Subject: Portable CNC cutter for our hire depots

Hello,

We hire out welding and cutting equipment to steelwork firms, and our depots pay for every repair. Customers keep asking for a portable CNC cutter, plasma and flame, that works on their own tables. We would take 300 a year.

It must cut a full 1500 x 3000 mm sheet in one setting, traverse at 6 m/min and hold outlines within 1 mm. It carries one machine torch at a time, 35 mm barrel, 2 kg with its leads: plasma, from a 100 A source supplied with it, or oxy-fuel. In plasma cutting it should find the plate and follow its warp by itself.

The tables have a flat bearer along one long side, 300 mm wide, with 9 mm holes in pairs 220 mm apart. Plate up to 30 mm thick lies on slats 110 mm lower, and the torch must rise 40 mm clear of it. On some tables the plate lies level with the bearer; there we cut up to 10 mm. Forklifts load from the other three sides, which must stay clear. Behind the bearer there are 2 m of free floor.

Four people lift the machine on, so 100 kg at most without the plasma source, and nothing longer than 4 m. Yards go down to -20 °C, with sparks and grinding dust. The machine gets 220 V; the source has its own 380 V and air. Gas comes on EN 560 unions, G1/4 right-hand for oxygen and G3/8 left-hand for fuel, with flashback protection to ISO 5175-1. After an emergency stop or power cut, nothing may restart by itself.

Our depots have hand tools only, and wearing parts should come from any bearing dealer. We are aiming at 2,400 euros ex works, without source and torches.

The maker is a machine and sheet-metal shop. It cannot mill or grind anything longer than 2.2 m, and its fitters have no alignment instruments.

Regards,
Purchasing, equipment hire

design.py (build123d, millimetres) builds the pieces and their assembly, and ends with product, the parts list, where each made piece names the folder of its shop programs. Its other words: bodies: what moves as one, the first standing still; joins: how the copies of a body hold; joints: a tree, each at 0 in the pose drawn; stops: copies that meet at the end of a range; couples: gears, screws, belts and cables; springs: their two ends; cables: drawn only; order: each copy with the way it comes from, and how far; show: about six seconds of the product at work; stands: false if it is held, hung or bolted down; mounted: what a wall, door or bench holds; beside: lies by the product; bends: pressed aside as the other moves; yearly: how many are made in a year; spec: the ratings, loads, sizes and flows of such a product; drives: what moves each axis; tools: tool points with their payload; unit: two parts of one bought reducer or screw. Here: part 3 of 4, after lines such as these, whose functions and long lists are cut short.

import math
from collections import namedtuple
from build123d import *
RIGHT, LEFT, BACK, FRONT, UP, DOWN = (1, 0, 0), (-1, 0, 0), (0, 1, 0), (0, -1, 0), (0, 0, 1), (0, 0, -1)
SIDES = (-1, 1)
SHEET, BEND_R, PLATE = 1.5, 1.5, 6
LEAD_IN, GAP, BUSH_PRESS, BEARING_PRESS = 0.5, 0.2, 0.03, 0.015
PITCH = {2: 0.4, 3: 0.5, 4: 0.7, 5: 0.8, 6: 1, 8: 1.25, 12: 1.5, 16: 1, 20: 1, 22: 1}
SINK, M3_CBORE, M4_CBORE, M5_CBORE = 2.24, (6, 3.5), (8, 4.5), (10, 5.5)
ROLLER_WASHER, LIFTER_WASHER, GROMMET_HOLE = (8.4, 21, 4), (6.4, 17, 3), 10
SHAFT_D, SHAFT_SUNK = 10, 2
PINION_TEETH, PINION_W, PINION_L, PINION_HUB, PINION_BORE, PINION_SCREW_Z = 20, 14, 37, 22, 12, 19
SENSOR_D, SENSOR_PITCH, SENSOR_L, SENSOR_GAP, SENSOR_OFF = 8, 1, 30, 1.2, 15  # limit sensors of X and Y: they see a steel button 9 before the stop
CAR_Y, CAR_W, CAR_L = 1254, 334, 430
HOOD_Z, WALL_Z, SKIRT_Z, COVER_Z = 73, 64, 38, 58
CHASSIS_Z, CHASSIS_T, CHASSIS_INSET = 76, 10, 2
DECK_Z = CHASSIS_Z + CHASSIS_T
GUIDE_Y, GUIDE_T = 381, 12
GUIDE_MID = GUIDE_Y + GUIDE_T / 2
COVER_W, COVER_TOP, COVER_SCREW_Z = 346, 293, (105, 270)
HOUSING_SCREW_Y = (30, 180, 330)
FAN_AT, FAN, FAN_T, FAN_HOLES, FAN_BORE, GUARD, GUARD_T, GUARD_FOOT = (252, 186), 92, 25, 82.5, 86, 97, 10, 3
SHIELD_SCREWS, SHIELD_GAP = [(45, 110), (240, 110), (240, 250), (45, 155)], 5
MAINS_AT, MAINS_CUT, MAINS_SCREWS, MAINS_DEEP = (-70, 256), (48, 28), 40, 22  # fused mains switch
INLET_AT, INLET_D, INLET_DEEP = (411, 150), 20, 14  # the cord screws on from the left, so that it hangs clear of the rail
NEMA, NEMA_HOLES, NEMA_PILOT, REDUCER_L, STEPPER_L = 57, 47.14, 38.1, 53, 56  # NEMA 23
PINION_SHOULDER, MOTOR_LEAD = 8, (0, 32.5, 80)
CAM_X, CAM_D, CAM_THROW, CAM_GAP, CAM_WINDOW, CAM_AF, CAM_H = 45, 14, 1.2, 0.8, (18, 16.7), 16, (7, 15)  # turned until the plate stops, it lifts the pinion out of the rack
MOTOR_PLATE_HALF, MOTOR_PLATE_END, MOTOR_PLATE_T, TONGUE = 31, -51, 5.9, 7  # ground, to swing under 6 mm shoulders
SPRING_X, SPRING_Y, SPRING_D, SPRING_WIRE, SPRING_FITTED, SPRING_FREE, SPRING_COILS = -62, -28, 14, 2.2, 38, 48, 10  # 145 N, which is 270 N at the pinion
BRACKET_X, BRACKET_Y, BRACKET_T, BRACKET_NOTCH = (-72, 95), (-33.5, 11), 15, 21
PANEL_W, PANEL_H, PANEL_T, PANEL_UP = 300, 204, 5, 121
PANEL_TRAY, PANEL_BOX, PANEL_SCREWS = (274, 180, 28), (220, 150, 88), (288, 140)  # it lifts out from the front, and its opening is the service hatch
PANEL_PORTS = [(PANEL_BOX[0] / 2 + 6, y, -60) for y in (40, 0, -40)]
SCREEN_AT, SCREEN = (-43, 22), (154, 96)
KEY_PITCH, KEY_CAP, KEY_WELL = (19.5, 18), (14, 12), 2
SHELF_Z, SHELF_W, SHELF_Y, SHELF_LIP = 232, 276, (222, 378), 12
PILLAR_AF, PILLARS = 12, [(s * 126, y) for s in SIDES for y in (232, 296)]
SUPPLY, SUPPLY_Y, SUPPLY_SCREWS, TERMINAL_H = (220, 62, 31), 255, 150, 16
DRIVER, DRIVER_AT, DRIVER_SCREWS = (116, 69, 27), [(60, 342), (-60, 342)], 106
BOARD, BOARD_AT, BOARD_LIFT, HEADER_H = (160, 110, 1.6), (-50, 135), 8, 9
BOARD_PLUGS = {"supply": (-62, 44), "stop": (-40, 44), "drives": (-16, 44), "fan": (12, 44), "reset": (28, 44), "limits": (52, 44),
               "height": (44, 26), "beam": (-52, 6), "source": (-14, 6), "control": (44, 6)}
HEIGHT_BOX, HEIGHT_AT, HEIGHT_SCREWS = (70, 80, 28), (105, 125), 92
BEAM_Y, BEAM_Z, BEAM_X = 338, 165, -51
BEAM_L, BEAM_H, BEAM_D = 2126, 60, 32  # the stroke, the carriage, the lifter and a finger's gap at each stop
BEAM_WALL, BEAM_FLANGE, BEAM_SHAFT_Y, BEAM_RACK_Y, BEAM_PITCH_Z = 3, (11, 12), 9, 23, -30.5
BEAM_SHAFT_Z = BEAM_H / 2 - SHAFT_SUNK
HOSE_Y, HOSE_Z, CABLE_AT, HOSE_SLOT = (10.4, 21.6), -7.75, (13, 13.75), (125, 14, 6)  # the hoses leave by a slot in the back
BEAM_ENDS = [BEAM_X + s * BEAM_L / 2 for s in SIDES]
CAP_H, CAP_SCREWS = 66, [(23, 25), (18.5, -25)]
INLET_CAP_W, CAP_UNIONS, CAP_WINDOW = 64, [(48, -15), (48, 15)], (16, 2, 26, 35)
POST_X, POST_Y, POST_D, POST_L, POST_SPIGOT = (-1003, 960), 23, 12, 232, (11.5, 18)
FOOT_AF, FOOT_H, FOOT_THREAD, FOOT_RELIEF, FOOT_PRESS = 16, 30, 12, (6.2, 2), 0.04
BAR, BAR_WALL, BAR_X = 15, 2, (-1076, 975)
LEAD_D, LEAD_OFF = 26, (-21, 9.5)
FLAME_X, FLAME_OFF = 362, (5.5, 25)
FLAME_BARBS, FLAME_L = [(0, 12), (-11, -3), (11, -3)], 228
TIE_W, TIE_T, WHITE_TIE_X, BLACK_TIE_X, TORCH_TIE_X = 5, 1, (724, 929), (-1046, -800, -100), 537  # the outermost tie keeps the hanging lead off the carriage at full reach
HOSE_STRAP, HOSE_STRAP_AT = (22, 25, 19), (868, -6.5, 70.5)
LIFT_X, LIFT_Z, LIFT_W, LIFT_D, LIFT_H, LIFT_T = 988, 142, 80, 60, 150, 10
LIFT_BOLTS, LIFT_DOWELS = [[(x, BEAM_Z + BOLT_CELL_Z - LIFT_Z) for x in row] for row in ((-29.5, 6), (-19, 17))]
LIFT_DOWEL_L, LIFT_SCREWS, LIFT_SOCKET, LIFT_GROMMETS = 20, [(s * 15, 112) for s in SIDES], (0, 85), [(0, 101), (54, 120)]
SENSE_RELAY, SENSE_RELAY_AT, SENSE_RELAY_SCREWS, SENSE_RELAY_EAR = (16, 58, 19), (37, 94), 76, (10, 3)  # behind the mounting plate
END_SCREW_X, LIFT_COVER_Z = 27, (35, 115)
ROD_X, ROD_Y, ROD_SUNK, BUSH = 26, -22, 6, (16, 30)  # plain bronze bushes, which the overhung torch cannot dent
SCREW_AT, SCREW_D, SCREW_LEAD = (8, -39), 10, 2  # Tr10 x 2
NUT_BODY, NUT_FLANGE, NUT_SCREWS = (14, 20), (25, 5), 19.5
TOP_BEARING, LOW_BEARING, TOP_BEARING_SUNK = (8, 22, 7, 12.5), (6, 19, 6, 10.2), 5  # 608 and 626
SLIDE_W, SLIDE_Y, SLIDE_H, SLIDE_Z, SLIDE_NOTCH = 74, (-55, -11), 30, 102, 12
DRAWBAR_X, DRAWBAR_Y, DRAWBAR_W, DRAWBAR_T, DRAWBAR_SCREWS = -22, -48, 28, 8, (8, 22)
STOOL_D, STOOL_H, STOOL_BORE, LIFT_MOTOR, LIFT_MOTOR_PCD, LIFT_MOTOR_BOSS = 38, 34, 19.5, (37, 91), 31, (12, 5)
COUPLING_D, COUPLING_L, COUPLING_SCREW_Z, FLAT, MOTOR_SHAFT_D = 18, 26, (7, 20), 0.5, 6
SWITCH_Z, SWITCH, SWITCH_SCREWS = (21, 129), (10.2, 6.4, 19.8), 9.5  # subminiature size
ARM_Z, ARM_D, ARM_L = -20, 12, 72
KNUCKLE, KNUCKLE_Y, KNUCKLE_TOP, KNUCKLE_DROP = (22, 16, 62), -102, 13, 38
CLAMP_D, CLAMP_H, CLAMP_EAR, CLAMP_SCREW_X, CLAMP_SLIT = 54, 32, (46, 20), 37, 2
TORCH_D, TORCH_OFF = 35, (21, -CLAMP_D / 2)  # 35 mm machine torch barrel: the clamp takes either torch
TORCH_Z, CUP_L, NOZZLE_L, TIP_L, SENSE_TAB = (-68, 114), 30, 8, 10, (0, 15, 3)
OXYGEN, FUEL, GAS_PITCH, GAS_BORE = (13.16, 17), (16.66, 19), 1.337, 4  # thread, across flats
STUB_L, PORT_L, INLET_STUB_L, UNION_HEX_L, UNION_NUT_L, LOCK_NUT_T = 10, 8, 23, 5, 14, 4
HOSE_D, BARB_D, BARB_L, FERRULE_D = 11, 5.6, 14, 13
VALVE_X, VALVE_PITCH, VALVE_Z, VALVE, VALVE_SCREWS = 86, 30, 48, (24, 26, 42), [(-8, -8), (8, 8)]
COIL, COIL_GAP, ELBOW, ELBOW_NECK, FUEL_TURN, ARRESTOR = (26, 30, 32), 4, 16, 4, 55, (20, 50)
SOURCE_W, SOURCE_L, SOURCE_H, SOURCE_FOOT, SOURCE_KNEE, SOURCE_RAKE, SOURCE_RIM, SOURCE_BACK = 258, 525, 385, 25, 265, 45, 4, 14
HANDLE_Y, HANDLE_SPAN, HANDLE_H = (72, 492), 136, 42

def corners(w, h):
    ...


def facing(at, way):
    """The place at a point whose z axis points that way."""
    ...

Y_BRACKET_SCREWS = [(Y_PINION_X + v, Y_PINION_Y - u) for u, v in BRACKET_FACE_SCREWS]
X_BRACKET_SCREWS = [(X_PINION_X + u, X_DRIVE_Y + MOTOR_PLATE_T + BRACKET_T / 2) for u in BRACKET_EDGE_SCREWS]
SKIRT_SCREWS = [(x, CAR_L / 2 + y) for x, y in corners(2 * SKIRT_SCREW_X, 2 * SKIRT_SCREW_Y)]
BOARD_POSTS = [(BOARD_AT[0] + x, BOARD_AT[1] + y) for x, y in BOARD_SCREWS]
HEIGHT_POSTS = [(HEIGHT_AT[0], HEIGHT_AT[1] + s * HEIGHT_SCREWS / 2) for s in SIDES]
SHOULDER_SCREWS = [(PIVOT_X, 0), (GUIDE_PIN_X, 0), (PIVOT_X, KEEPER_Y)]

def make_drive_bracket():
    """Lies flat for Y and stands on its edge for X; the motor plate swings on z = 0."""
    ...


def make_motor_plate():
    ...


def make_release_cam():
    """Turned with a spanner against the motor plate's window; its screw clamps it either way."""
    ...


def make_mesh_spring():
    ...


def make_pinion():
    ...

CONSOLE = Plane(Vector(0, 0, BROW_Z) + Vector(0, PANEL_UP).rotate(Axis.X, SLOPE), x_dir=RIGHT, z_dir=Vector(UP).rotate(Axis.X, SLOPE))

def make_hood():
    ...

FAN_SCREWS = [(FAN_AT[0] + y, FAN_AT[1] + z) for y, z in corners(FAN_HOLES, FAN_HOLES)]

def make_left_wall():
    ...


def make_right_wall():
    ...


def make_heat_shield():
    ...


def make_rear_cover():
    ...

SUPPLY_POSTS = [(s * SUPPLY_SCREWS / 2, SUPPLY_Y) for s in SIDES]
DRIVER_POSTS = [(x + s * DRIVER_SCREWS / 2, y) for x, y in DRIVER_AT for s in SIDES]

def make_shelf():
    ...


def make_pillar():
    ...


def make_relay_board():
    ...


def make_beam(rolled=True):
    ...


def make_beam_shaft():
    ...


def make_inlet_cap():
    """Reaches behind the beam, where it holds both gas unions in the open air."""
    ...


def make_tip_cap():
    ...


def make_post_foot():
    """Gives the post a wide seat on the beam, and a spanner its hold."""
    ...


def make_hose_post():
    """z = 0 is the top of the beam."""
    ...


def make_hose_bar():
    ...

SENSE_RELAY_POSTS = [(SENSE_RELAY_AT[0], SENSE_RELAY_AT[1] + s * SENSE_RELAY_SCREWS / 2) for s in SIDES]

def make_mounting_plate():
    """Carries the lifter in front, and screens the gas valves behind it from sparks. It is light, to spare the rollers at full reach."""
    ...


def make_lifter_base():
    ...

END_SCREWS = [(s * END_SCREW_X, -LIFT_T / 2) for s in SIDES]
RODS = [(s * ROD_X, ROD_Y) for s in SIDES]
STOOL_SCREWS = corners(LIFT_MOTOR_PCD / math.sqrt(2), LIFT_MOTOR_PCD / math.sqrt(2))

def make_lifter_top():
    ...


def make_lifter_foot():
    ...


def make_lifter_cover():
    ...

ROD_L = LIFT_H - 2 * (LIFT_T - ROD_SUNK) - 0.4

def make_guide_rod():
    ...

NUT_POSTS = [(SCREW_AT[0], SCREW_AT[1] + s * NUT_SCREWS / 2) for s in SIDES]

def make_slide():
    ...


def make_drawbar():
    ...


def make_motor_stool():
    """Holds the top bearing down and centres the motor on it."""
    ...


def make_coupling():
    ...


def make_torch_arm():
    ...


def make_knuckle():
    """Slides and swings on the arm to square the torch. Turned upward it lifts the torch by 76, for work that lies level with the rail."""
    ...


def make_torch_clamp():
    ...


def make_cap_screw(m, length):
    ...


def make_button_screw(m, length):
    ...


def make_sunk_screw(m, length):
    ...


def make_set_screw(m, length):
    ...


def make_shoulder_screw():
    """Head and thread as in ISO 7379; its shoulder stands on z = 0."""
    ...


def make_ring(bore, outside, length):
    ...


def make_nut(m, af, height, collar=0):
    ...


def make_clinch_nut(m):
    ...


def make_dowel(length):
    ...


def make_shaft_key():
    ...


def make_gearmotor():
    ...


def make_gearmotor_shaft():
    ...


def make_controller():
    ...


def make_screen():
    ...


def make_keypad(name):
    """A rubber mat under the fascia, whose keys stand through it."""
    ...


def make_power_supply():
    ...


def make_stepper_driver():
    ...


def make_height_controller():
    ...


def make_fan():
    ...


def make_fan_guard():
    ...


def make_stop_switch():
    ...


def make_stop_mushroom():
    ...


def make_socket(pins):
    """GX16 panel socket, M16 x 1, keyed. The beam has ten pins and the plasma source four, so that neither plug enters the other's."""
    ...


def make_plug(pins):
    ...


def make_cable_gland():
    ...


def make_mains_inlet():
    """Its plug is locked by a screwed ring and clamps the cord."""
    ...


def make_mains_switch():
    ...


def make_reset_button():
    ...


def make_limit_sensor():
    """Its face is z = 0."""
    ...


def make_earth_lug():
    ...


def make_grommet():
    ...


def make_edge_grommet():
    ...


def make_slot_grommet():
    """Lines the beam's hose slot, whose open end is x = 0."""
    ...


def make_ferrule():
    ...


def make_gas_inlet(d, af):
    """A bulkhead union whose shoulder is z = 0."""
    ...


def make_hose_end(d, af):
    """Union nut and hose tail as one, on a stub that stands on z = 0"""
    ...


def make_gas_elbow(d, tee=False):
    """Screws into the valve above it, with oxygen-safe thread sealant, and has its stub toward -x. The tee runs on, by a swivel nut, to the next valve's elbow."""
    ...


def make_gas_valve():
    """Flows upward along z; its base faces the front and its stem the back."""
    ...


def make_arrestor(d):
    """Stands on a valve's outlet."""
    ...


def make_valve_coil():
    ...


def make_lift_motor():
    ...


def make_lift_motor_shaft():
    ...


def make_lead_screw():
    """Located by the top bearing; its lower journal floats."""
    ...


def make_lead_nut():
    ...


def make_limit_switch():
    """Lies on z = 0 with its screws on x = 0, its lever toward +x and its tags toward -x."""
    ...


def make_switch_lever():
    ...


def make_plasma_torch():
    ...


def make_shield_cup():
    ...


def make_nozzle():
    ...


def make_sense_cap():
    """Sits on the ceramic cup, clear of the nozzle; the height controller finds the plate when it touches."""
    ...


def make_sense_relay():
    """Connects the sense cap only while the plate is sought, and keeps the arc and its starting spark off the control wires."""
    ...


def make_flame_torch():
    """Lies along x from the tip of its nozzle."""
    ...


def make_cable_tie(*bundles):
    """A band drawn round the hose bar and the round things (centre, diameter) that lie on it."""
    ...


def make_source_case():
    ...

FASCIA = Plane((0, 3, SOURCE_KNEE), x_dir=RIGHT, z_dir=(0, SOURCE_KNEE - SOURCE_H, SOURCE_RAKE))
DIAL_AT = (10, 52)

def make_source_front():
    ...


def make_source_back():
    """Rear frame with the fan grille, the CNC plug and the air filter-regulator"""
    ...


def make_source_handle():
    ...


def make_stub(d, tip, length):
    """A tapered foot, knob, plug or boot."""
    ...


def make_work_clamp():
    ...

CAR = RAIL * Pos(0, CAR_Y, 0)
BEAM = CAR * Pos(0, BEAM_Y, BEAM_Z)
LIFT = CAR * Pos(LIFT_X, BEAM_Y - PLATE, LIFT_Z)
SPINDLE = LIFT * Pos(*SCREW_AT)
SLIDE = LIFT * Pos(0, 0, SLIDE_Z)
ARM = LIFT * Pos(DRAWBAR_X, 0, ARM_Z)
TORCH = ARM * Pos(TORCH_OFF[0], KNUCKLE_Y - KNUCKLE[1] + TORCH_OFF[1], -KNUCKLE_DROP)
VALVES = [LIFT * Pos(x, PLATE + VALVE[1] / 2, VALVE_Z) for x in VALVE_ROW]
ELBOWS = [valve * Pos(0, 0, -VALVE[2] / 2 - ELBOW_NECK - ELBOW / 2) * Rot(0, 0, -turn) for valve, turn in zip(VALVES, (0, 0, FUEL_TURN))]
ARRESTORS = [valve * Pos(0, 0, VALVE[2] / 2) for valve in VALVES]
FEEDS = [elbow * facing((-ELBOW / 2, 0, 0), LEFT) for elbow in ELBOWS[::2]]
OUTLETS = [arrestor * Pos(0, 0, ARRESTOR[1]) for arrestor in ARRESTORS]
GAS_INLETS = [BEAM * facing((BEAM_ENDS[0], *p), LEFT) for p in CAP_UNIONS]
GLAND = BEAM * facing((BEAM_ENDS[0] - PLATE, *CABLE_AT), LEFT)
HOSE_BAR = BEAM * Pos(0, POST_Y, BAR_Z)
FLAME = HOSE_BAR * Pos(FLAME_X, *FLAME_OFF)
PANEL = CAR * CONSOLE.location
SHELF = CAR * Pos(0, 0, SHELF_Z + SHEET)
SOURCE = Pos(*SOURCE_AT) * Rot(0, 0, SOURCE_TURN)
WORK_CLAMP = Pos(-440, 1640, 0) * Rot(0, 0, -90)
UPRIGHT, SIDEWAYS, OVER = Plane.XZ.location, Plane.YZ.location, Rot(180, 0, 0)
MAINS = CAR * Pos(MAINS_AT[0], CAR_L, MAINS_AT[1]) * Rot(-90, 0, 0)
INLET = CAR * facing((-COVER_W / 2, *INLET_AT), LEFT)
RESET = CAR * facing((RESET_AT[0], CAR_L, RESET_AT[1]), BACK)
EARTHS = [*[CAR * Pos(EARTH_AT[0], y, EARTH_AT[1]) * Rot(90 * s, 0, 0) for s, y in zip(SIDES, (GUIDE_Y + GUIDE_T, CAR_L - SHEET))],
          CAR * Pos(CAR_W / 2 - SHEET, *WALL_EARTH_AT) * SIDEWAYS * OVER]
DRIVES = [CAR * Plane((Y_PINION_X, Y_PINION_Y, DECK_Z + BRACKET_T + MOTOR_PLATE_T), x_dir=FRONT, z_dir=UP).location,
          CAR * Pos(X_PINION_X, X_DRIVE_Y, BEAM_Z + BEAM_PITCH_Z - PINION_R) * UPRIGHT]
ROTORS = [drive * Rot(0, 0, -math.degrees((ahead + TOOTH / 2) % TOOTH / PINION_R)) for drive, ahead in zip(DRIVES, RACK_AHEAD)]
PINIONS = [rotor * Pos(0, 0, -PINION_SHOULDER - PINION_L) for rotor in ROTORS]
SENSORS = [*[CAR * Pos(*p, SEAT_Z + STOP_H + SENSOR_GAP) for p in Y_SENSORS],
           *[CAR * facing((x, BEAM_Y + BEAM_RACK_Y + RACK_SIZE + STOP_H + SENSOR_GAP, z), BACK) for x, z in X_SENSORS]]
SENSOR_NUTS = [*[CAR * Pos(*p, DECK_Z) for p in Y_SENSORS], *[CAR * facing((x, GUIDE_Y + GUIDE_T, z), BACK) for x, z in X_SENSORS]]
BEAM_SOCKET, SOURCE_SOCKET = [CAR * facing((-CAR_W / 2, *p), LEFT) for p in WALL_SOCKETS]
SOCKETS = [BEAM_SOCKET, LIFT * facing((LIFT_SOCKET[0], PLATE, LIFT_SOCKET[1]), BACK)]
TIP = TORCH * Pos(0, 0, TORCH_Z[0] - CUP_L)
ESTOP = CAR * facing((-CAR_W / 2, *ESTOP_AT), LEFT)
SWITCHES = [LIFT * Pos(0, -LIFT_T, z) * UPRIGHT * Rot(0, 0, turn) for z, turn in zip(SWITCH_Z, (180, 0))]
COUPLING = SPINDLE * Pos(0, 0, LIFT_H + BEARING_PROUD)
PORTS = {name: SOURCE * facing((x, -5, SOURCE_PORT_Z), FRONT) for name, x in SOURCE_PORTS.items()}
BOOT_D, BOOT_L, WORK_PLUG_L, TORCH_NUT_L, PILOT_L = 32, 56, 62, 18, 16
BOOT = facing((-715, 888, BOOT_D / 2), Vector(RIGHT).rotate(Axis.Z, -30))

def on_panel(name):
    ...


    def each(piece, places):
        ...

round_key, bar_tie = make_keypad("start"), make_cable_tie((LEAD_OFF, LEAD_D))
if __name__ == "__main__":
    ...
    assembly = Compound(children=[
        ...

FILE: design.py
        *each(make_button_screw(4, 16), [CAR * Pos(*p, DECK_Z) for p in SKIRT_SCREWS]),  # Skirt screw
        *each(make_limit_sensor(), SENSORS),  # Limit sensor
        *each(make_nut(SENSOR_D, 13, 4), SENSOR_NUTS),  # Sensor nut

        *each(make_drive_bracket(), [p * Pos(0, 0, -MOTOR_PLATE_T) for p in DRIVES]),  # Drive bracket
        *each(make_cap_screw(5, 20), [CAR * Pos(*p, DECK_Z + BRACKET_T - M5_CBORE[1]) for p in Y_BRACKET_SCREWS]),  # Bracket screw
        *each(make_cap_screw(5, 20), [CAR * facing((*p, CHASSIS_Z), DOWN) for p in X_BRACKET_SCREWS]),  # Bracket screw
        *each(make_motor_plate(), [p * Pos(0, 0, -MOTOR_PLATE_T) for p in DRIVES]),  # Motor plate
        *each(make_shoulder_screw(), [p * Pos(*at, -MOTOR_PLATE_T) for p in DRIVES for at in SHOULDER_SCREWS]),  # Shoulder screw
        *each(make_release_cam(), [p * Pos(CAM_X, CAM_THROW, -MOTOR_PLATE_T) for p in DRIVES]),  # Release cam
        *each(make_cap_screw(6, 25), [p * Pos(CAM_X, 0, CAM_H[1] - MOTOR_PLATE_T) for p in DRIVES]),  # Cam screw
        *each(make_mesh_spring(), [p * facing((SPRING_X, SPRING_Y, -MOTOR_PLATE_T / 2), BACK) for p in DRIVES]),  # Mesh spring
        *each(make_gearmotor(), DRIVES),  # Gearmotor
        *each(make_gearmotor_shaft(), ROTORS),  # Gearmotor shaft
        *each(make_sunk_screw(4, 12), [p * facing((x, y, GAP - MOTOR_PLATE_T), DOWN) for p in DRIVES for x, y in corners(NEMA_HOLES, NEMA_HOLES)]),  # Gearmotor screw
        *each(make_shaft_key(), ROTORS),  # Shaft key
        *each(make_pinion(), PINIONS),  # Pinion
        *each(make_set_screw(4, 5), [p * facing((0, 0.01 - PINION_HUB / 2, PINION_SCREW_Z), FRONT) for p in PINIONS]),  # Pinion screw

        *each(make_pillar(), [CAR * Pos(*p, DECK_Z) for p in PILLARS]),  # Pillar
        *each(make_cap_screw(4, 20), [CAR * facing((*p, CHASSIS_Z), DOWN) for p in PILLARS]),  # Pillar screw
        CAR * Pos(0, 0, SHELF_Z) * make_shelf(),  # Shelf-1
        *each(make_button_screw(4, 10), [SHELF * Pos(*p) for p in PILLARS]),  # Shelf screw
        SHELF * Pos(0, SUPPLY_Y) * make_power_supply(),  # Power supply-1
        *each(make_button_screw(3, 6), [SHELF * facing((*p, -SHEET), DOWN) for p in SUPPLY_POSTS]),  # Supply screw
        *each(make_stepper_driver(), [SHELF * Pos(*p) for p in DRIVER_AT]),  # Stepper driver
        *each(make_button_screw(4, 10), [SHELF * Pos(*p, 3) for p in DRIVER_POSTS]),  # Driver screw
        *each(make_clinch_nut(4), [SHELF * facing((*p, -SHEET), DOWN) for p in DRIVER_POSTS] + [CAR * facing((CAR_W / 2 - SHEET, *p), LEFT) for p in SHIELD_SCREWS]),  # Clinch nut
        *each(make_clinch_nut(4), [CAR * facing((*p, CHASSIS_Z - SHEET), DOWN) for p in SKIRT_SCREWS]),  # Skirt nut
        CAR * Pos(*BOARD_AT, DECK_Z + BOARD_LIFT) * make_relay_board(),  # Relay board-1
        *each(make_ring(3.2, 6, BOARD_LIFT), [CAR * Pos(*p, DECK_Z) for p in BOARD_POSTS]),  # Board spacer
        *each(make_cap_screw(3, 16), [CAR * Pos(*p, DECK_Z + BOARD_LIFT + BOARD[2]) for p in BOARD_POSTS]),  # Board screw
        CAR * Pos(*HEIGHT_AT, DECK_Z) * make_height_controller(),  # Height controller-1
        *each(make_button_screw(4, 10), [CAR * Pos(*p, DECK_Z + 2) for p in HEIGHT_POSTS]),  # Height controller screw

        CAR * make_hood(),  # Hood-1
        CAR * Pos(-CAR_W / 2, 0, 0) * SIDEWAYS * make_left_wall(),  # Left wall-1
        CAR * Pos(CAR_W / 2 - SHEET, 0, 0) * SIDEWAYS * make_right_wall(),  # Right wall-1
        *each(make_button_screw(4, 10), [CAR * facing((s * CAR_W / 2, y, CHASSIS_Z + CHASSIS_T / 2), (s, 0, 0)) for s in SIDES for y in HOUSING_SCREW_Y]),  # Housing screw
        PANEL * make_controller(),  # Controller-1
        PANEL * Pos(*SCREEN_AT, PANEL_T - KEY_WELL) * make_screen(),  # Screen-1
        on_panel("number") * make_keypad("number"),  # Number keys-1
        on_panel("function") * make_keypad("function"),  # Function keys-1
        on_panel("jog") * make_keypad("jog"),  # Jog keys-1
        on_panel("soft") * make_keypad("soft"),  # Soft keys-1
        on_panel("start") * round_key,  # Start key-1
        *each(round_key, [on_panel("halt"), on_panel("enter")]),  # Red key
        *each(make_clinch_nut(3), [PANEL * facing((*p, -SHEET), DOWN) for p in corners(*PANEL_SCREWS)]),  # Controller nut
        *each(make_sunk_screw(3, 10), [PANEL * Pos(*p, PANEL_T) for p in corners(*PANEL_SCREWS)]),  # Controller screw
        CAR * facing((SHEET - CAR_W / 2, *FAN_AT), RIGHT) * make_fan(),  # Fan-1
        CAR * facing((-CAR_W / 2, *FAN_AT), LEFT) * make_fan_guard(),  # Fan guard-1
        *each(make_button_screw(4, 35), [CAR * facing((-CAR_W / 2 - GUARD_FOOT, *p), LEFT) for p in FAN_SCREWS]),  # Fan screw
        *each(make_nut(4, 7, 3.2, 1.8), [CAR * facing((SHEET + FAN_T - CAR_W / 2, *p), RIGHT) for p in FAN_SCREWS]),  # Fan nut
        ESTOP * make_stop_switch(),  # Stop switch-1
        ESTOP * make_stop_mushroom(),  # Stop mushroom-1
        ESTOP * Pos(0, 0, -SHEET) * OVER * make_nut(22, 27, 5),  # Stop switch nut-1
        *each(make_socket(10), SOCKETS),  # Socket
        SOURCE_SOCKET * make_socket(4),  # Source socket-1
        *each(make_nut(16, 19, 3), [p * Pos(0, 0, -SHEET) * OVER for p in (BEAM_SOCKET, SOURCE_SOCKET, RESET)]),  # Socket nut
        *each(make_plug(10), SOCKETS),  # Plug
        SOURCE_SOCKET * make_plug(4),  # Source plug-1
        CAR * Pos(CAR_W / 2 + SHIELD_GAP, 0, 0) * SIDEWAYS * make_heat_shield(),  # Heat shield-1
        *each(make_ring(4.3, 10, SHIELD_GAP), [CAR * facing((CAR_W / 2, *p), RIGHT) for p in SHIELD_SCREWS]),  # Shield spacer
        *each(make_button_screw(4, 12), [CAR * facing((CAR_W / 2 + SHIELD_GAP + SHEET, *p), RIGHT) for p in SHIELD_SCREWS]),  # Shield screw
        CAR * Pos(0, CAR_L, COVER_Z) * make_rear_cover(),  # Rear cover-1
        *each(make_button_screw(4, 10), [CAR * facing((s * COVER_W / 2, GUIDE_MID, z), (s, 0, 0)) for s in SIDES for z in COVER_SCREW_Z]),  # Rear cover screw
        INLET * make_mains_inlet(),  # Mains inlet-1
        INLET * Pos(0, 0, -SHEET) * OVER * make_nut(INLET_D, 24, 4),  # Mains inlet nut-1
        RESET * make_reset_button(),  # Reset button-1
        MAINS * make_mains_switch(),  # Mains switch-1
        *each(make_button_screw(3, 8), [MAINS * Pos(0, s * MAINS_SCREWS / 2, 3) for s in SIDES]),  # Mains screw
        *each(make_nut(3, 5.5, 2.4), [MAINS * Pos(0, s * MAINS_SCREWS / 2, -SHEET) * OVER for s in SIDES]),  # Mains nut
        *each(make_earth_lug(), EARTHS),  # Earth lug
        *each(make_button_screw(4, 10), [EARTHS[0] * Pos(0, 0, 1), *[p * Pos(0, 0, -SHEET) * OVER for p in EARTHS[1:]]]),  # Earth screw
        *each(make_nut(4, 7, 3.2), [p * Pos(0, 0, 1) for p in EARTHS[1:]]),  # Earth nut

        BEAM * Pos(BEAM_X, 0, 0) * make_beam(),  # Beam-1
        *each(make_beam_shaft(), [BEAM * facing((BEAM_X, BEAM_SHAFT_Y, s * BEAM_SHAFT_Z), RIGHT) for s in SIDES]),  # Beam shaft
        BEAM * Pos(BEAM_ENDS[0] - PLATE, 0, 0) * SIDEWAYS * make_inlet_cap(),  # Inlet cap-1
        BEAM * Pos(BEAM_ENDS[1], 0, 0) * SIDEWAYS * make_tip_cap(),  # Tip cap-1
        BEAM * Pos(BEAM_ENDS[1] + PLATE, *CAP_WINDOW[:2]) * SIDEWAYS * make_edge_grommet(),  # Edge grommet-1
        BEAM * Pos(BEAM_ENDS[0], BEAM_D, HOSE_Z) * Rot(-90, 0, 0) * make_slot_grommet(),  # Slot grommet-1
        *each(make_button_screw(4, 16), [BEAM * facing((x + s * PLATE, *p), (s, 0, 0)) for s, x in zip(SIDES, BEAM_ENDS) for p in CAP_SCREWS]),  # Beam cap screw
        GLAND * make_cable_gland(),  # Cable gland-1
        GAS_INLETS[0] * make_gas_inlet(*OXYGEN),  # Oxygen inlet-1
        GAS_INLETS[1] * make_gas_inlet(*FUEL),  # Fuel inlet-1
        GAS_INLETS[0] * Pos(0, 0, PLATE) * make_nut(OXYGEN[0], 19, LOCK_NUT_T),  # Oxygen lock nut-1
        GAS_INLETS[1] * Pos(0, 0, PLATE) * make_nut(FUEL[0], 22, LOCK_NUT_T),  # Fuel lock nut-1
        *each(make_post_foot(), [BEAM * Pos(x, POST_Y, BEAM_H / 2) for x in POST_X]),  # Post foot
        *each(make_hose_post(), [BEAM * Pos(x, POST_Y, BEAM_H / 2) for x in POST_X]),  # Hose post
        HOSE_BAR * make_hose_bar(),  # Hose bar-1
        *each(make_button_screw(5, 10), [HOSE_BAR * Pos(x, 0, BAR_WALL - BAR / 2) for x in POST_X]),  # Hose bar screw
        FLAME * make_flame_torch(),  # Flame torch-1
        HOSE_BAR * Pos(TORCH_TIE_X, 0, 0) * make_cable_tie((LEAD_OFF, LEAD_D), (FLAME_OFF, TORCH_D)),  # Torch tie-1
        *each(bar_tie, [HOSE_BAR * Pos(x, 0, 0) for x in WHITE_TIE_X]),  # White tie
        *each(bar_tie, [HOSE_BAR * Pos(x, 0, 0) for x in BLACK_TIE_X]),  # Black tie
        HOSE_BAR * facing(HOSE_STRAP_AT, RIGHT) * make_ring(*HOSE_STRAP),  # Hose strap-1

        LIFT * Pos(0, PLATE, 0) * UPRIGHT * make_mounting_plate(),  # Mounting plate-1
        *each(make_grommet(), [LIFT * facing((x, 0, z), BACK) for x, z in LIFT_GROMMETS]),  # Grommet
        LIFT * Pos(SENSE_RELAY_AT[0], PLATE, SENSE_RELAY_AT[1]) * Rot(-90, 0, 0) * make_sense_relay(),  # Sense relay-1
        *each(make_button_screw(3, 8), [LIFT * facing((x, PLATE + SENSE_RELAY_EAR[1], z), BACK) for x, z in SENSE_RELAY_POSTS]),  # Sense relay screw

        *each(make_dowel(LIFT_DOWEL_L), [LIFT * facing((x, (PLATE - LIFT_DOWEL_L) / 2, z), BACK) for x, z in LIFT_DOWELS]),  # Lifter dowel
        *each(make_ring(*LIFTER_WASHER), [LIFT * facing((x, PLATE + BEAM_D, z), BACK) for x, z in LIFT_BOLTS]),  # Lifter washer
        *each(make_cap_screw(6, 50), [LIFT * facing((x, PLATE + BEAM_D + LIFTER_WASHER[2], z), BACK) for x, z in LIFT_BOLTS]),  # Lifter bolt
        *each(make_cap_screw(5, 16), [LIFT * facing((x, PLATE, z), BACK) for x, z in LIFT_SCREWS]),  # Lifter screw
        LIFT * UPRIGHT * make_lifter_base(),  # Lifter base-1
        LIFT * make_lifter_foot(),  # Lifter foot-1
        LIFT * Pos(0, 0, LIFT_H - LIFT_T) * make_lifter_top(),  # Lifter top-1
        *each(make_cap_screw(4, 16), [LIFT * facing((*p, z), way) for z, way in ((M4_CBORE[1], DOWN), (LIFT_H - M4_CBORE[1], UP)) for p in END_SCREWS]),  # Lifter end screw
        LIFT * make_lifter_cover(),  # Lifter cover-1
        *each(make_button_screw(3, 8), [LIFT * facing((s * LIFT_W / 2, -LIFT_T / 2, z), (s, 0, 0)) for s in SIDES for z in LIFT_COVER_Z]),  # Lifter cover screw
        *each(make_guide_rod(), [LIFT * Pos(*p, LIFT_T - ROD_SUNK + ROD_L / 2) for p in RODS]),  # Guide rod
        SPINDLE * Pos(0, 0, LIFT_H - TOP_BEARING_SUNK) * make_ring(TOP_BEARING[3] + 0.1, *TOP_BEARING[1:3]),  # Top bearing outer-1
        SPINDLE * Pos(0, 0, LIFT_H - TOP_BEARING_SUNK) * make_ring(TOP_BEARING[0], TOP_BEARING[3], TOP_BEARING[2]),  # Top bearing inner-1
        SPINDLE * Pos(0, 0, LIFT_T - LOW_BEARING[2] - 0.5) * make_ring(LOW_BEARING[3] + 0.1, *LOW_BEARING[1:3]),  # Low bearing outer-1
        SPINDLE * Pos(0, 0, LIFT_T - LOW_BEARING[2] - 0.5) * make_ring(LOW_BEARING[0], LOW_BEARING[3], LOW_BEARING[2]),  # Low bearing inner-1
        SPINDLE * make_lead_screw(),  # Lead screw-1
        COUPLING * make_coupling(),  # Coupling-1
        *each(make_set_screw(4, 5), [COUPLING * facing((0, d / 2 - FLAT + 5, z), BACK) for d, z in zip((TOP_BEARING[0], MOTOR_SHAFT_D), COUPLING_SCREW_Z)]),  # Coupling screw
        SPINDLE * Pos(0, 0, LIFT_H) * make_motor_stool(),  # Motor stool-1
        SPINDLE * Pos(0, 0, LIFT_H + STOOL_H) * make_lift_motor(),  # Lift motor-1
        SPINDLE * Pos(0, 0, LIFT_H + STOOL_H) * make_lift_motor_shaft(),  # Lift motor shaft-1
        *each(make_cap_screw(3, 45), [SPINDLE * facing((*p, LIFT_H - LIFT_T + M3_CBORE[1]), DOWN) for p in STOOL_SCREWS]),  # Lift motor screw
        *each(make_limit_switch(), SWITCHES),  # Limit switch
        *each(make_switch_lever(), SWITCHES),  # Switch lever
        *each(make_cap_screw(2, 10), [p * Pos(0, s * SWITCH_SCREWS / 2, SWITCH[1]) for p in SWITCHES for s in SIDES]),  # Switch screw
        *each(make_gas_valve(), VALVES),  # Gas valve
        *each(make_cap_screw(4, 12), [p * facing((x, -VALVE[1] / 2 - PLATE, z), FRONT) for p in VALVES for x, z in VALVE_SCREWS]),  # Valve screw
        *each(make_valve_coil(), [p * Pos(0, VALVE[1] / 2 + COIL_GAP + COIL[1], 0) * UPRIGHT for p in VALVES]),  # Valve coil
        *each(make_nut(8, 13, 4), [p * facing((0, VALVE[1] / 2 + COIL_GAP + COIL[1], 0), BACK) for p in VALVES]),  # Coil nut
        ELBOWS[0] * make_gas_elbow(OXYGEN[0], tee=True),  # Oxygen tee-1
        ELBOWS[1] * make_gas_elbow(OXYGEN[0]),  # Oxygen elbow-1
        ELBOWS[2] * make_gas_elbow(FUEL[0]),  # Fuel elbow-1
        *each(make_arrestor(OXYGEN[0]), ARRESTORS[:2]),  # Oxygen arrestor
        ARRESTORS[2] * make_arrestor(FUEL[0]),  # Fuel arrestor-1
        *each(make_hose_end(*OXYGEN), [FEEDS[0], *OUTLETS[:2]]),  # Oxygen hose end
        *each(make_hose_end(*FUEL), [FEEDS[1], OUTLETS[2]]),  # Fuel hose end
        *each(make_ferrule(), [p * Pos(0, 0, -UNION_HEX_L) * OVER for p in GAS_INLETS] + [p * Pos(0, 0, UNION_NUT_L) for p in FEEDS + OUTLETS]),  # Large ferrule
        *each(make_ferrule(), [FLAME * facing((FLAME_L - BARB_L, *p), RIGHT) for p in FLAME_BARBS]),  # Large ferrule

        SLIDE * make_slide(),  # Slide-1
        *each(make_ring(SHAFT_D + 0.03, *BUSH), [SLIDE * Pos(*p, (SLIDE_H - BUSH[1]) / 2) for p in RODS]),  # Linear bush
        SLIDE * Pos(*SCREW_AT, SLIDE_H - 0.5) * make_lead_nut(),  # Lead nut-1
        *each(make_cap_screw(3, 25), [SLIDE * facing((*p, M3_CBORE[1]), DOWN) for p in NUT_POSTS]),  # Lead nut screw
        LIFT * Pos(DRAWBAR_X, DRAWBAR_Y, 0) * UPRIGHT * make_drawbar(),  # Drawbar-1
        *each(make_sunk_screw(4, 16), [SLIDE * facing((DRAWBAR_X, DRAWBAR_Y - DRAWBAR_T, z), FRONT) for z in DRAWBAR_SCREWS]),  # Drawbar screw
        ARM * facing((0, DRAWBAR_Y - DRAWBAR_T, 0), FRONT) * make_torch_arm(),  # Torch arm-1
        ARM * facing((0, DRAWBAR_Y, 0), BACK) * make_cap_screw(6, 16),  # Arm screw-1
        ARM * Pos(0, KNUCKLE_Y, 0) * UPRIGHT * make_knuckle(),  # Knuckle-1
        ARM * Pos(0, KNUCKLE_Y - KNUCKLE[1] / 2, ARM_D / 2 + 8) * make_set_screw(5, 8),  # Knuckle screw-1
        ARM * facing((0, KNUCKLE_Y, -KNUCKLE_DROP), BACK) * make_cap_screw(6, 25),  # Swivel screw-1
        TORCH * Pos(0, 0, -CLAMP_H / 2) * make_torch_clamp(),  # Torch clamp-1
        TORCH * facing((CLAMP_SCREW_X, -CLAMP_EAR[1] / 2, 0), FRONT) * make_cap_screw(5, 20),  # Pinch screw-1
        TORCH * make_plasma_torch(),  # Plasma torch-1
        TORCH * Pos(0, 0, TORCH_Z[0]) * make_shield_cup(),  # Shield cup-1
        TIP * make_nozzle(),  # Nozzle-1
        TIP * make_sense_cap(),  # Sense cap-1

        SOURCE * make_source_case(),  # Source case-1
        SOURCE * make_source_front(),  # Source front-1
        SOURCE * make_source_back(),  # Source back-1
        *each(make_source_handle(), [SOURCE * Pos(0, y, SOURCE_H) for y in HANDLE_Y]),  # Source handle
        *each(make_stub(40, 32, SOURCE_FOOT), [SOURCE * facing((x, SOURCE_L / 2 + y, SOURCE_FOOT), DOWN) for x, y in corners(SOURCE_W - 76, SOURCE_L - 90)]),  # Source foot
        SOURCE * FASCIA.location * Pos(*DIAL_AT) * make_stub(28, 20, 18),  # Source dial-1
        PORTS["pilot"] * make_stub(16, 12, PILOT_L),  # Pilot terminal-1
        PORTS["torch"] * make_stub(20, 14, TORCH_NUT_L),  # Torch union-1
        PORTS["work"] * make_stub(26, 16, WORK_PLUG_L),  # Work plug-1
        WORK_CLAMP * make_work_clamp(),  # Work clamp-1
        BOOT * make_stub(BOOT_D, 26, BOOT_L),  # Lead boot-1
    ])


# ---------------------------------------------------------------- product
def point(place, at=(0, 0, 0)):
    return [round(v, 3) for v in (place * Pos(*at)).position]


def way(place, along=UP):
    return [round(v, 5) for v in (place * Pos(*along)).position - place.position]


def copies(name, first, last=None):
    """Copies 1 to first, or first to last."""
    return [f"{name}-{k}" for k in (range(first, last + 1) if last else range(1, first + 1))]


def made(name, material, finish, **more):
    return {name: {"folder": name.lower().replace(" ", "_"), "material": material, "finish": finish, **more}}


def bought(what, finish, material, grams, *threads, **more):
    return {"bought": what, "finish": finish, "material": material, "grams": grams, **({"threads": list(threads)} if threads else {}), **more}


def thread(m, start, end, male=False, pitch=0):
    return {"male": male, "d": m, "pitch": pitch or PITCH[m], "from": list(start), "to": list(end)}


def pipe(d, start, length, along=UP, male=True):
    return thread(d, start, Vector(start) + Vector(along) * length, male, GAS_PITCH)


def fitting(what, grams, *threads):
    return bought(what, "brass", "brass", grams, *threads)


def put(names, side=None, travel=60, **more):
    return {"put": [names] if isinstance(names, str) else names, **({"from": list(side), "travel": travel} if side else {}), **more}


def group(name, *steps):
    return {"group": name, "steps": list(steps)}


def harness(d, finish, body, place, *stations):
    """A cable laid in straight runs, with bends of 3.5 diameters."""
    spots = [Vector(p) for p in stations]
    runs = [(b - a).normalized() for a, b in zip(spots, spots[1:])]
    marks = [(spots[0], runs[0])]
    for corner, before, after in zip(spots[1:], runs, runs[1:]):
        back = 3.5 * d * math.tan(math.radians(before.get_angle(after)) / 2)
        marks += [(corner - before * back, before), (corner + after * back, after)]
    marks.append((spots[-1], runs[-1]))
    marks = [m for m, then in zip(marks, [*marks[1:], None]) if not then or (then[0] - m[0]).length > 0.5]
    return {"d": d, "finish": finish, "through": [[body, point(place, p), way(place, w)] for p, w in marks]}


def hanging(d, finish, start, end, *stations):
    """A cable that hangs or lies freely through (body, point) stations; it leaves along start and arrives along end."""
    spots = [Vector(s[1]) for s in stations]
    ways = [Vector(start), *[(b - a).normalized() * (c - b).length + (c - b).normalized() * (b - a).length for a, b, c in zip(spots, spots[1:], spots[2:])], Vector(end)]
    return {"d": d, "finish": finish, "through": [[s[0], list(p), [round(v, 4) for v in (Vector(s[2]) if len(s) > 2 else w).normalized()]] for s, p, w in zip(stations, spots, ways)]}


ALLOY, PROFILE = "aluminium 6061-T6", "aluminium 6063-T6"
MILD, STRONG, THIN, FREE, HARD = "mild steel S235", "structural steel S355", "steel DC01", "free-cutting steel 11SMnPb30", "hardened shaft steel"
GREY, BLACK, RUBBER = "#bcc2c6 paint", "black paint", "black rubber"
GEARMOTOR = "NEMA 23 stepper motor 1.2 N m 3 A with 5:1 planetary gearbox, 12 mm keyed shaft"
LIFT_GEARMOTOR = "37 mm DC gear motor 24 V 20 W, 6.25:1, 960 rpm, 6 mm D shaft"
CNC = "CNC cutting controller 24 V 15 W, 7 inch screen and keypad, 300 x 204 x 93"
PLASMA = "LGK-100 plasma source 380 V 100 A with air regulator"
P80 = "P80 machine plasma torch, 35 mm barrel, with shield cap for ohmic sensing"
SOLENOID = "2/2 solenoid gas valve G1/4, normally closed, 12 bar, for oxygen and propane, 24 V 5 W"
STOP_BUTTON = "emergency stop switch 22 mm, 2 NC, 24 V 10 A"
SG25, LEAD_SET, MICRO = "SG25 grooved track roller bearing 8 x 30 x 14, sealed", "lead screw Tr10x2 with machined ends and flanged bronze nut", "subminiature microswitch with simulated roller lever, 24 V 3 A"
STANDARD = {  # screws in the drives, racks, stops and lifter go in with medium threadlocker
    "ISO4762 M2x10": ["Switch screw"], "ISO4762 M3x16": ["Board screw"], "ISO4762 M3x25": ["Lead nut screw"], "ISO4762 M3x45": ["Lift motor screw"],
    "ISO4762 M4x12": ["Valve screw"], "ISO4762 M4x16": ["Rack screw", "Lifter end screw"], "ISO4762 M4x20": ["Pillar screw"],
    "ISO4762 M5x16": ["Lifter screw"], "ISO4762 M5x20": ["Bracket screw", "Pinch screw"], "ISO4762 M6x16": ["Arm screw"],
    "ISO4762 M6x25": ["Guide plate screw", "Swivel screw", "Cam screw"], "ISO4762 M6x50": ["Lifter bolt"], "ISO4762 M8x70": ["Roller bolt"],
    "ISO10642 M3x10": ["Controller screw"], "ISO7380 M3x6": ["Supply screw"], "ISO7380 M3x8": ["Mains screw", "Lifter cover screw", "Sense relay screw"],
    "ISO7380 M4x10": ["Shelf screw", "Driver screw", "Height controller screw", "Housing screw", "Rear cover screw", "Earth screw"],
    "ISO7380 M4x12": ["Shield screw"], "ISO7380 M4x16": ["Beam cap screw", "Skirt screw"], "ISO7380 M4x35": ["Fan screw"], "ISO7380 M5x10": ["Hose bar screw"],
    "ISO10642 M4x12": ["Gearmotor screw"], "ISO10642 M4x14": ["Dog screw"], "ISO10642 M4x16": ["Drawbar screw"],
    "ISO10642 M4x25": ["Stop screw"], "ISO10642 M6x20": ["End plate screw"],
    "ISO4026 M4x5": ["Pinion screw", "Coupling screw"], "ISO4026 M5x8": ["Knuckle screw"], "ISO2338 5x16": ["Dowel"], "ISO2338 5x20": ["Lifter dowel"],
    "ISO4032 M3": ["Mains nut"], "ISO4032 M4": ["Earth nut"], "ISO10511 M4": ["Fan nut"], "ISO4035 M8": ["Coil nut"], "ISO7040 M8": ["Roller nut"],
    "ISO4035 M8x1": ["Sensor nut"], "CLINCH M3": ["Controller nut"], "CLINCH M4": ["Clinch nut", "Skirt nut"]}

pieces = {
    **made("Rail", PROFILE, "aluminium", set=True), **made("Rail shaft", HARD, "steel"), **made("End plate", MILD, "#9a9f9c paint"),
    **made("Rack", "steel C45", "blackened steel"), **made("Beam rack", "steel C45", "blackened steel"), **made("Travel stop", FREE, "blackened steel"),
    **made("Chassis", ALLOY, "aluminium"), **made("Guide plate", ALLOY, "aluminium"), **made("Skirt", THIN, "#9a9f9c paint"),
    **made("Roller spacer", FREE, "zinc steel"), **made("Eccentric spacer", FREE, "zinc steel"),
    **made("Drive bracket", ALLOY, "aluminium"), **made("Motor plate", MILD, "zinc steel"), **made("Mesh spring", "spring steel", "steel"),
    **made("Pinion", "steel C45", "blackened steel"), **made("Pillar", ALLOY, "aluminium"), **made("Shelf", "galvanised steel DX51D", "zinc steel"),
    **made("Relay board", "FR4", "green plastic"), **made("Hood", THIN, GREY), **made("Left wall", THIN, GREY), **made("Right wall", THIN, GREY),
    **made("Rear cover", THIN, GREY), **made("Heat shield", "stainless steel 304", "stainless steel"),
    **made("Beam", PROFILE, "aluminium", set=True, threads=[thread(8, (x - BEAM_X, POST_Y, BEAM_H / 2), (x - BEAM_X, POST_Y, BEAM_H / 2 - BEAM_FLANGE[1])) for x in POST_X]),
    **made("Beam shaft", HARD, "steel"), **made("Inlet cap", MILD, "zinc steel"), **made("Tip cap", MILD, "zinc steel"),
    **made("Post foot", FREE, "blackened steel", threads=[thread(8, (0, 0, -FOOT_RELIEF[1]), (0, 0, -FOOT_THREAD), male=True)]),
    **made("Hose post", FREE, BLACK), **made("Hose bar", STRONG, BLACK),
    **made("Mounting plate", ALLOY, BLACK), **made("Lifter base", ALLOY, "aluminium"), **made("Lifter foot", ALLOY, "aluminium"),
    **made("Lifter top", ALLOY, "aluminium"), **made("Lifter cover", "stainless steel 304", "stainless steel"), **made("Guide rod", HARD, "steel"),
    **made("Coupling", FREE, "blackened steel"), **made("Motor stool", ALLOY, "aluminium"), **made("Slide", ALLOY, "aluminium"),
    **made("Drawbar", STRONG, "zinc steel"), **made("Torch arm", FREE, "zinc steel"), **made("Knuckle", ALLOY, "aluminium"), **made("Torch clamp", ALLOY, "aluminium"),
    **made("Release cam", FREE, "blackened steel"),
    **{name: {"bought": size} for size, names in STANDARD.items() for name in names},
    "Table bolt": bought("T-bolt M8x45", "blackened steel", "steel", 30, thread(8, (0, 0, -5), (0, 0, -45), male=True), hosted=True),
    "Shoulder screw": bought("socket shoulder screw 8 x 6, M6", "blackened steel", "steel", 10, thread(6, (0, 0, 0), (0, 0, -11), male=True)),
    "Shaft key": bought("DIN 6885 parallel key 4 x 4 x 25", "steel", "steel", 3),
    "Roller washer": bought("DIN 7349 heavy washer 8.4 x 21 x 4", "zinc steel", "steel", 9),
    "Lifter washer": bought("DIN 7349 heavy washer 6.4 x 17 x 3", "zinc steel", "steel", 4.5),
    "Limit sensor": bought("inductive proximity sensor M8 x 30, flush, 2 mm, NPN normally closed, 24 V", "chrome", "brass", 12, thread(SENSOR_D, (0, 0, 0), (0, 0, SENSOR_L), True, SENSOR_PITCH)),
    "Board spacer": bought("round spacer 6 x 3.2 x 8", "white plastic", "PA6", 0.2),
    "Shield spacer": bought("round spacer 10 x 4.3 x 5", "stainless steel", "stainless steel 304", 2.5),
    "Roller": bought(SG25, "steel", "bearing steel 100Cr6", 42), "Roller race": bought(SG25, "steel", "bearing steel 100Cr6", 10),
    "Gearmotor": bought(GEARMOTOR, BLACK, "steel", 1620, *[thread(4, (*p, 0), (*p, 10)) for p in corners(NEMA_HOLES, NEMA_HOLES)]),
    "Gearmotor shaft": bought(GEARMOTOR, "steel", "steel", 80),
    "Power supply": bought("enclosed switching power supply 220 V to 24 V 350 W", "aluminium", "aluminium", 680, *[thread(3, (x, 0, 0), (x, 0, 6)) for x, _ in SUPPLY_POSTS]),
    "Stepper driver": bought("microstep driver 24 V 4.2 A", "black plastic", "aluminium", 220),
    "Height controller": bought("arc voltage torch height controller 24 V, PWM motor bridge limited to 1.6 A, ohmic plate sensing, limit inputs", "dark grey plastic", "ABS", 180),
    "Controller": bought(CNC, "#14161f plastic", "steel", 2100),
    "Screen": bought(CNC, "#18214f plastic", "glass", 40), "Number keys": bought(CNC, "#e4eaf4 plastic", "silicone", 12),
    "Function keys": bought(CNC, "#e2d24a plastic", "silicone", 3), "Jog keys": bought(CNC, "#2a6f96 plastic", "silicone", 7),
    "Soft keys": bought(CNC, "#4a9db4 plastic", "silicone", 5), "Start key": bought(CNC, "#4c9a62 plastic", "silicone", 1), "Red key": bought(CNC, "#c23a4a plastic", "silicone", 1),
    "Fan": bought("fan 92 x 25, 24 V 2 W", "black plastic", "PBT", 90), "Fan guard": bought("filter guard for a 92 mm frame", "black plastic", "ABS", 35),
    "Stop switch": bought(STOP_BUTTON, "#8c1a26 plastic", "PA6", 35, thread(22, (0, 0, 0), (0, 0, -12), male=True)),
    "Stop mushroom": bought(STOP_BUTTON, "#dc2444 plastic", "PA6", 12),
    "Stop switch nut": bought("panel nut M22x1", "black plastic", "PA6", 3, thread(22, (0, 0, 0), (0, 0, 5))),
    **{name: bought(f"GX16 panel socket, {pins} pins, 5 A", "chrome", "zinc", 10, thread(16, (0, 0, 0), (0, 0, -7), male=True), thread(16, (0, 0, 2), (0, 0, 8), male=True))
       for name, pins in (("Socket", 10), ("Source socket", 4))},
    "Socket nut": bought("panel nut M16x1", "chrome", "brass", 3, thread(16, (0, 0, 0), (0, 0, 3))),
    **{name: bought(f"GX16 cable plug, {pins} pins, 5 A", "black plastic", "zinc", 18, thread(16, (0, 0, 3), (0, 0, 8))) for name, pins in (("Plug", 10), ("Source plug", 4))},
    "Cable gland": bought("cable gland M12x1.5, short thread, for 4 to 7 mm", "chrome", "brass", 10, thread(12, (0, 0, 0), (0, 0, -PLATE), male=True)),
    "Reset button": bought("push button 16 mm, 1 NO, 24 V 3 A", "#2a5fb0 plastic", "PA6", 8, thread(16, (0, 0, 0), (0, 0, -10), male=True)),
    "Mains inlet": bought("screw-locked circular mains inlet M20, 3 pins, earth first, 250 V 10 A", "black plastic", "PA6", 15, thread(INLET_D, (0, 0, 0), (0, 0, -9), male=True)),
    "Mains inlet nut": bought("panel nut M20x1", "black plastic", "PA6", 2, thread(INLET_D, (0, 0, 0), (0, 0, 4))),
    "Mains switch": bought("two-pole mains switch with 4 A fuse, 250 V", "black plastic", "PA6", 30),
    "Earth lug": bought("toothed earth ring terminal M4", "brass", "brass", 1),
    "Grommet": bought("push-in rubber grommet 10 x 5", RUBBER, "rubber", 0.7), "Edge grommet": bought("rubber grommet strip", RUBBER, "rubber", 1.3),
    "Slot grommet": bought("self-adhesive rubber grommet strip", RUBBER, "rubber", 2),
    **{name: piece for gas, (d, _), size in (("Oxygen", OXYGEN, "G1/4"), ("Fuel", FUEL, "G3/8 left-hand")) for name, piece in {
        f"{gas} inlet": fitting(f"EN 560 bulkhead union {size} with 5 mm hose tail", 40, pipe(d, (0, 0, 0), INLET_STUB_L)),
        f"{gas} lock nut": fitting(f"lock nut {size}", 6, pipe(d, (0, 0, 0), LOCK_NUT_T, male=False)),
        f"{gas} hose end": fitting(f"EN 560 union nut {size} with 5 mm hose tail", 20, pipe(d, (0, 0, 1), STUB_L - 1, male=False)),
        f"{gas} elbow": fitting(f"elbow G1/4 to EN 560 union {size}", 40, pipe(OXYGEN[0], (0, 0, ELBOW / 2 + ELBOW_NECK), PORT_L), pipe(d, (-ELBOW / 2, 0, 0), STUB_L, LEFT)),
        f"{gas} arrestor": fitting(f"ISO 5175-1 flashback arrestor with non-return valve, G1/4 to {size}", 90, pipe(OXYGEN[0], (0, 0, 0), PORT_L, DOWN), pipe(d, (0, 0, ARRESTOR[1]), STUB_L)),
    }.items()},
    "Oxygen tee": fitting("swivel run tee G1/4", 55, pipe(OXYGEN[0], (0, 0, ELBOW / 2 + ELBOW_NECK), PORT_L), pipe(OXYGEN[0], (-ELBOW / 2, 0, 0), STUB_L, LEFT),
                          pipe(OXYGEN[0], (VALVE_PITCH - ELBOW / 2 - 1, 0, 0), STUB_L - 1, LEFT, male=False)),
    "Gas valve": fitting(SOLENOID, 170, *[thread(4, (x, -VALVE[1] / 2, z), (x, 8 - VALVE[1] / 2, z)) for x, z in VALVE_SCREWS],
                         *[pipe(OXYGEN[0], (0, 0, s * VALVE[2] / 2), PORT_L + 2, (0, 0, -s), male=False) for s in SIDES],
                         thread(8, *[(0, VALVE[1] / 2 + COIL_GAP + COIL[1] + y, 0) for y in (-1, 6)], male=True)),
    "Large ferrule": fitting("crimp ferrule 13 x 14", 2),
    "Valve coil": bought("solenoid coil 24 V 5 W", "#26262b plastic", "PBT", 70),
    "Flame torch": bought("machine oxy-fuel torch, 35 mm barrel, three hoses", "brass", "brass", 800),
    "Torch tie": bought("cable tie 5 x 250", "white plastic", "PA6", 1.5, flexible=True),
    "White tie": bought("cable tie 5 x 200", "white plastic", "PA6", 1, flexible=True),
    "Black tie": bought("cable tie 5 x 200, black", "black plastic", "PA6", 1, flexible=True),
    "Hose strap": bought("hook-and-loop cable tie 19 x 150", "black plastic", "PA6", 1.5, flexible=True),
    "Lift motor": bought(LIFT_GEARMOTOR, "#77767b paint", "steel", 310, *[thread(3, (*p, 0), (*p, 6)) for p in STOOL_SCREWS]),
    "Lift motor shaft": bought(LIFT_GEARMOTOR, "steel", "steel", 10),
    "Lead screw": bought(LEAD_SET, "steel", "steel C45", 80),
    "Lead nut": bought(LEAD_SET, "bronze", "phosphor bronze", 28, *[thread(3, (0, s * NUT_SCREWS / 2, -NUT_FLANGE[1]), (0, s * NUT_SCREWS / 2, 0)) for s in SIDES]),
    **{f"Top bearing {ring}": bought("ball bearing 608-2RS, 8 x 22 x 7", "steel", "bearing steel 100Cr6", grams) for ring, grams in (("inner", 4), ("outer", 8))},
    **{f"Low bearing {ring}": bought("ball bearing 626-2RS, 6 x 19 x 6", "steel", "bearing steel 100Cr6", grams) for ring, grams in (("inner", 2.5), ("outer", 6))},
    "Linear bush": bought("oil-filled sintered bronze bush 10 x 16 x 30", "bronze", "sintered bronze", 25),
    "Limit switch": bought(MICRO, "black plastic", "PBT", 2), "Switch lever": bought(MICRO, "stainless steel", "stainless spring steel 301", 0.2, flexible=True),
    "Plasma torch": bought(P80, "#1c1b1d plastic", "bakelite", 420), "Shield cup": bought(P80, "#efece6 plastic", "ceramic", 30), "Nozzle": bought(P80, "copper", "copper", 8),
    "Sense cap": bought(P80, "copper", "copper", 6),
    "Sense relay": bought("high-voltage reed relay, 1 NO, 10 kV isolation, coil 24 V 0.7 W with diode, flying leads", "black plastic", "PBT", 30),
    "Source case": bought(PLASMA, "#d6452a paint", "steel", 32000), "Source front": bought(PLASMA, "#2b2d33 paint", "steel", 1100),
    "Source back": bought(PLASMA, "#2b2d33 paint", "steel", 1300), "Source handle": bought(PLASMA, "#46474a plastic", "PA6", 100),
    "Source foot": bought(PLASMA, RUBBER, "rubber", 40), "Source dial": bought(PLASMA, "#8b8d90 plastic", "ABS", 10),
    "Pilot terminal": bought(PLASMA, "#a3262a plastic", "brass", 15), "Torch union": bought(PLASMA, "brass", "brass", 40), "Work plug": bought(PLASMA, "#37383b plastic", "brass", 120),
    "Work clamp": bought("work clamp 300 A", "zinc steel", "steel", 300), "Lead boot": bought("torch lead end plug boot", RUBBER, "rubber", 40),
}

TERMINAL_Z, HEADER_Z = SHELF_Z + SHEET + TERMINAL_H, DECK_Z + BOARD_LIFT + BOARD[2] + HEADER_H
AC_X, DC_X, DRIVER_Y = 8 - SUPPLY[0] / 2, SUPPLY[0] / 2 - 8, DRIVER_AT[0][1] + 6 - DRIVER[1] / 2
STOP_X, SOCKET_X = 34 - CAR_W / 2, 10 - CAR_W / 2
CNC_PORTS = [point(CONSOLE.location, p) for p in PANEL_PORTS]
MOTOR_LEADS = [point(CAR.inverse() * p, MOTOR_LEAD) for p in DRIVES]
HEADERS = {name: (BOARD_AT[0] + x, BOARD_AT[1] + y) for name, (x, y) in BOARD_PLUGS.items()}
DUCT_X, DUCT_Z, TAG_X = BEAM_ENDS[0] - LIFT_X, BEAM_Z - LIFT_Z, (5.8, -5.8)
TIP_X, COIL_AT = BEAM_ENDS[1] + PLATE - LIFT_X, (PLATE + VALVE[1] + COIL_GAP + COIL[1] / 2, VALVE_Z + COIL[2] / 2)
LUG_ENDS = [point(CAR.inverse() * p, (16, 0, 3)) for p in EARTHS]
RELAY_LEAD_X, RELAY_LEAD_Y = [SENSE_RELAY_AT[0] + s * SENSE_RELAY[0] / 2 for s in SIDES], PLATE + SENSE_RELAY[2] / 2
ON_DRIVERS, ON_SUPPLY = [SHELF_Z + SHEET + unit[2] + 2 for unit in (DRIVER, SUPPLY)]
LEAD_COIL = [(-794, 1010), (-864, 1134), (-938, 1290), (-880, 1398), (-760, 1405), (-690, 1290), (-735, 1160), (-835, 1150, 1), (-905, 1240, 1.1), (-880, 1345, 1.1),
             (-790, 1345, 1.1), (-752, 1250, 0.8), (-742, 1150, 1.1), (-830, 1105, 2), (-915, 1190, 2.1), (-935, 1310, 2.1), (-1010, 1405, 0.4)]  # x, y, turns beneath
RED, BLUE, WIRE, EARTH = "#b8264e rubber", "#1f7fc0 rubber", "grey plastic", "#7fb52a plastic"


def on_bar(x):
    return ("beam", point(HOSE_BAR, (x, *LEAD_OFF)), RIGHT)


def on_floor(x, y, layers=0):
    return ("rail", (x, y, LEAD_D * (layers + 0.5) + 1))


def coiled(x, y, r, d, turns):
    """Slack that lies on the floor; a negative radius starts on the left and winds clockwise."""
    return [("rail", (x + r * round(math.cos(k * math.pi / 2)), y + abs(r) * round(math.sin(k * math.pi / 2)), 1 + d * (0.5 + k / 4))) for k in range(int(4 * turns) + 1)]


def flame_hose(k, tail, finish, turn, rising, falling):
    """From its arrestor through the strap, where it lies at that turn from the back, to the flame torch."""
    side = Vector(0, HOSE_D / math.sqrt(3), 0).rotate(Axis.X, turn)
    strap = [("beam", point(HOSE_BAR, Vector(HOSE_STRAP_AT) + side + (x, 0, 0)), LEFT) for x in (HOSE_STRAP[2], 0)]
    return hanging(HOSE_D, finish, UP, LEFT, ("beam", point(OUTLETS[k], (0, 0, UNION_NUT_L + BARB_L))), *[("beam", p) for p in rising], *strap, *[("beam", p) for p in falling],
                   ("beam", point(FLAME, (FLAME_L, *FLAME_BARBS[tail]))))


def beam_hose(k, finish, leaves, *through):
    """One length from its inlet, in by the slot and along the gas cell, to its valve."""
    cell = [("beam", point(BEAM, (x, HOSE_Y[k], HOSE_Z)), RIGHT) for x in (BEAM_ENDS[0] + leaves[-1][0] + 40, BEAM_ENDS[1] + PLATE)]
    return hanging(HOSE_D, finish, RIGHT, way(FEEDS[k], DOWN), ("beam", point(GAS_INLETS[k], (0, 0, -UNION_HEX_L - BARB_L))),
                   *[("beam", point(BEAM, (BEAM_ENDS[0] + x, y, z)), heading) for x, y, z, heading in leaves], *cell,
                   *[("beam", point(LIFT, p), heading) for p, heading in through], ("beam", point(FEEDS[k], (0, 0, UNION_NUT_L + BARB_L))))


def to_board(d, finish, header, z, *stations):
    """A lead in the carriage that ends in a plug on the board, and comes down to it from the height z."""
    return harness(d, finish, "carriage", CAR, *stations, (*HEADERS[header], z), (*HEADERS[header], HEADER_Z))


def over_shelf(x):
    """The stations of a thin lead that comes through the guide plate's upper window and lies on the driver and the supply, clear of the beam."""
    return [(x, GUIDE_Y, ON_DRIVERS), (x, 305, ON_DRIVERS), (x, 290, ON_SUPPLY), (x, SHELF_Y[0] - 7, ON_SUPPLY), (x, SHELF_Y[0], 160)]
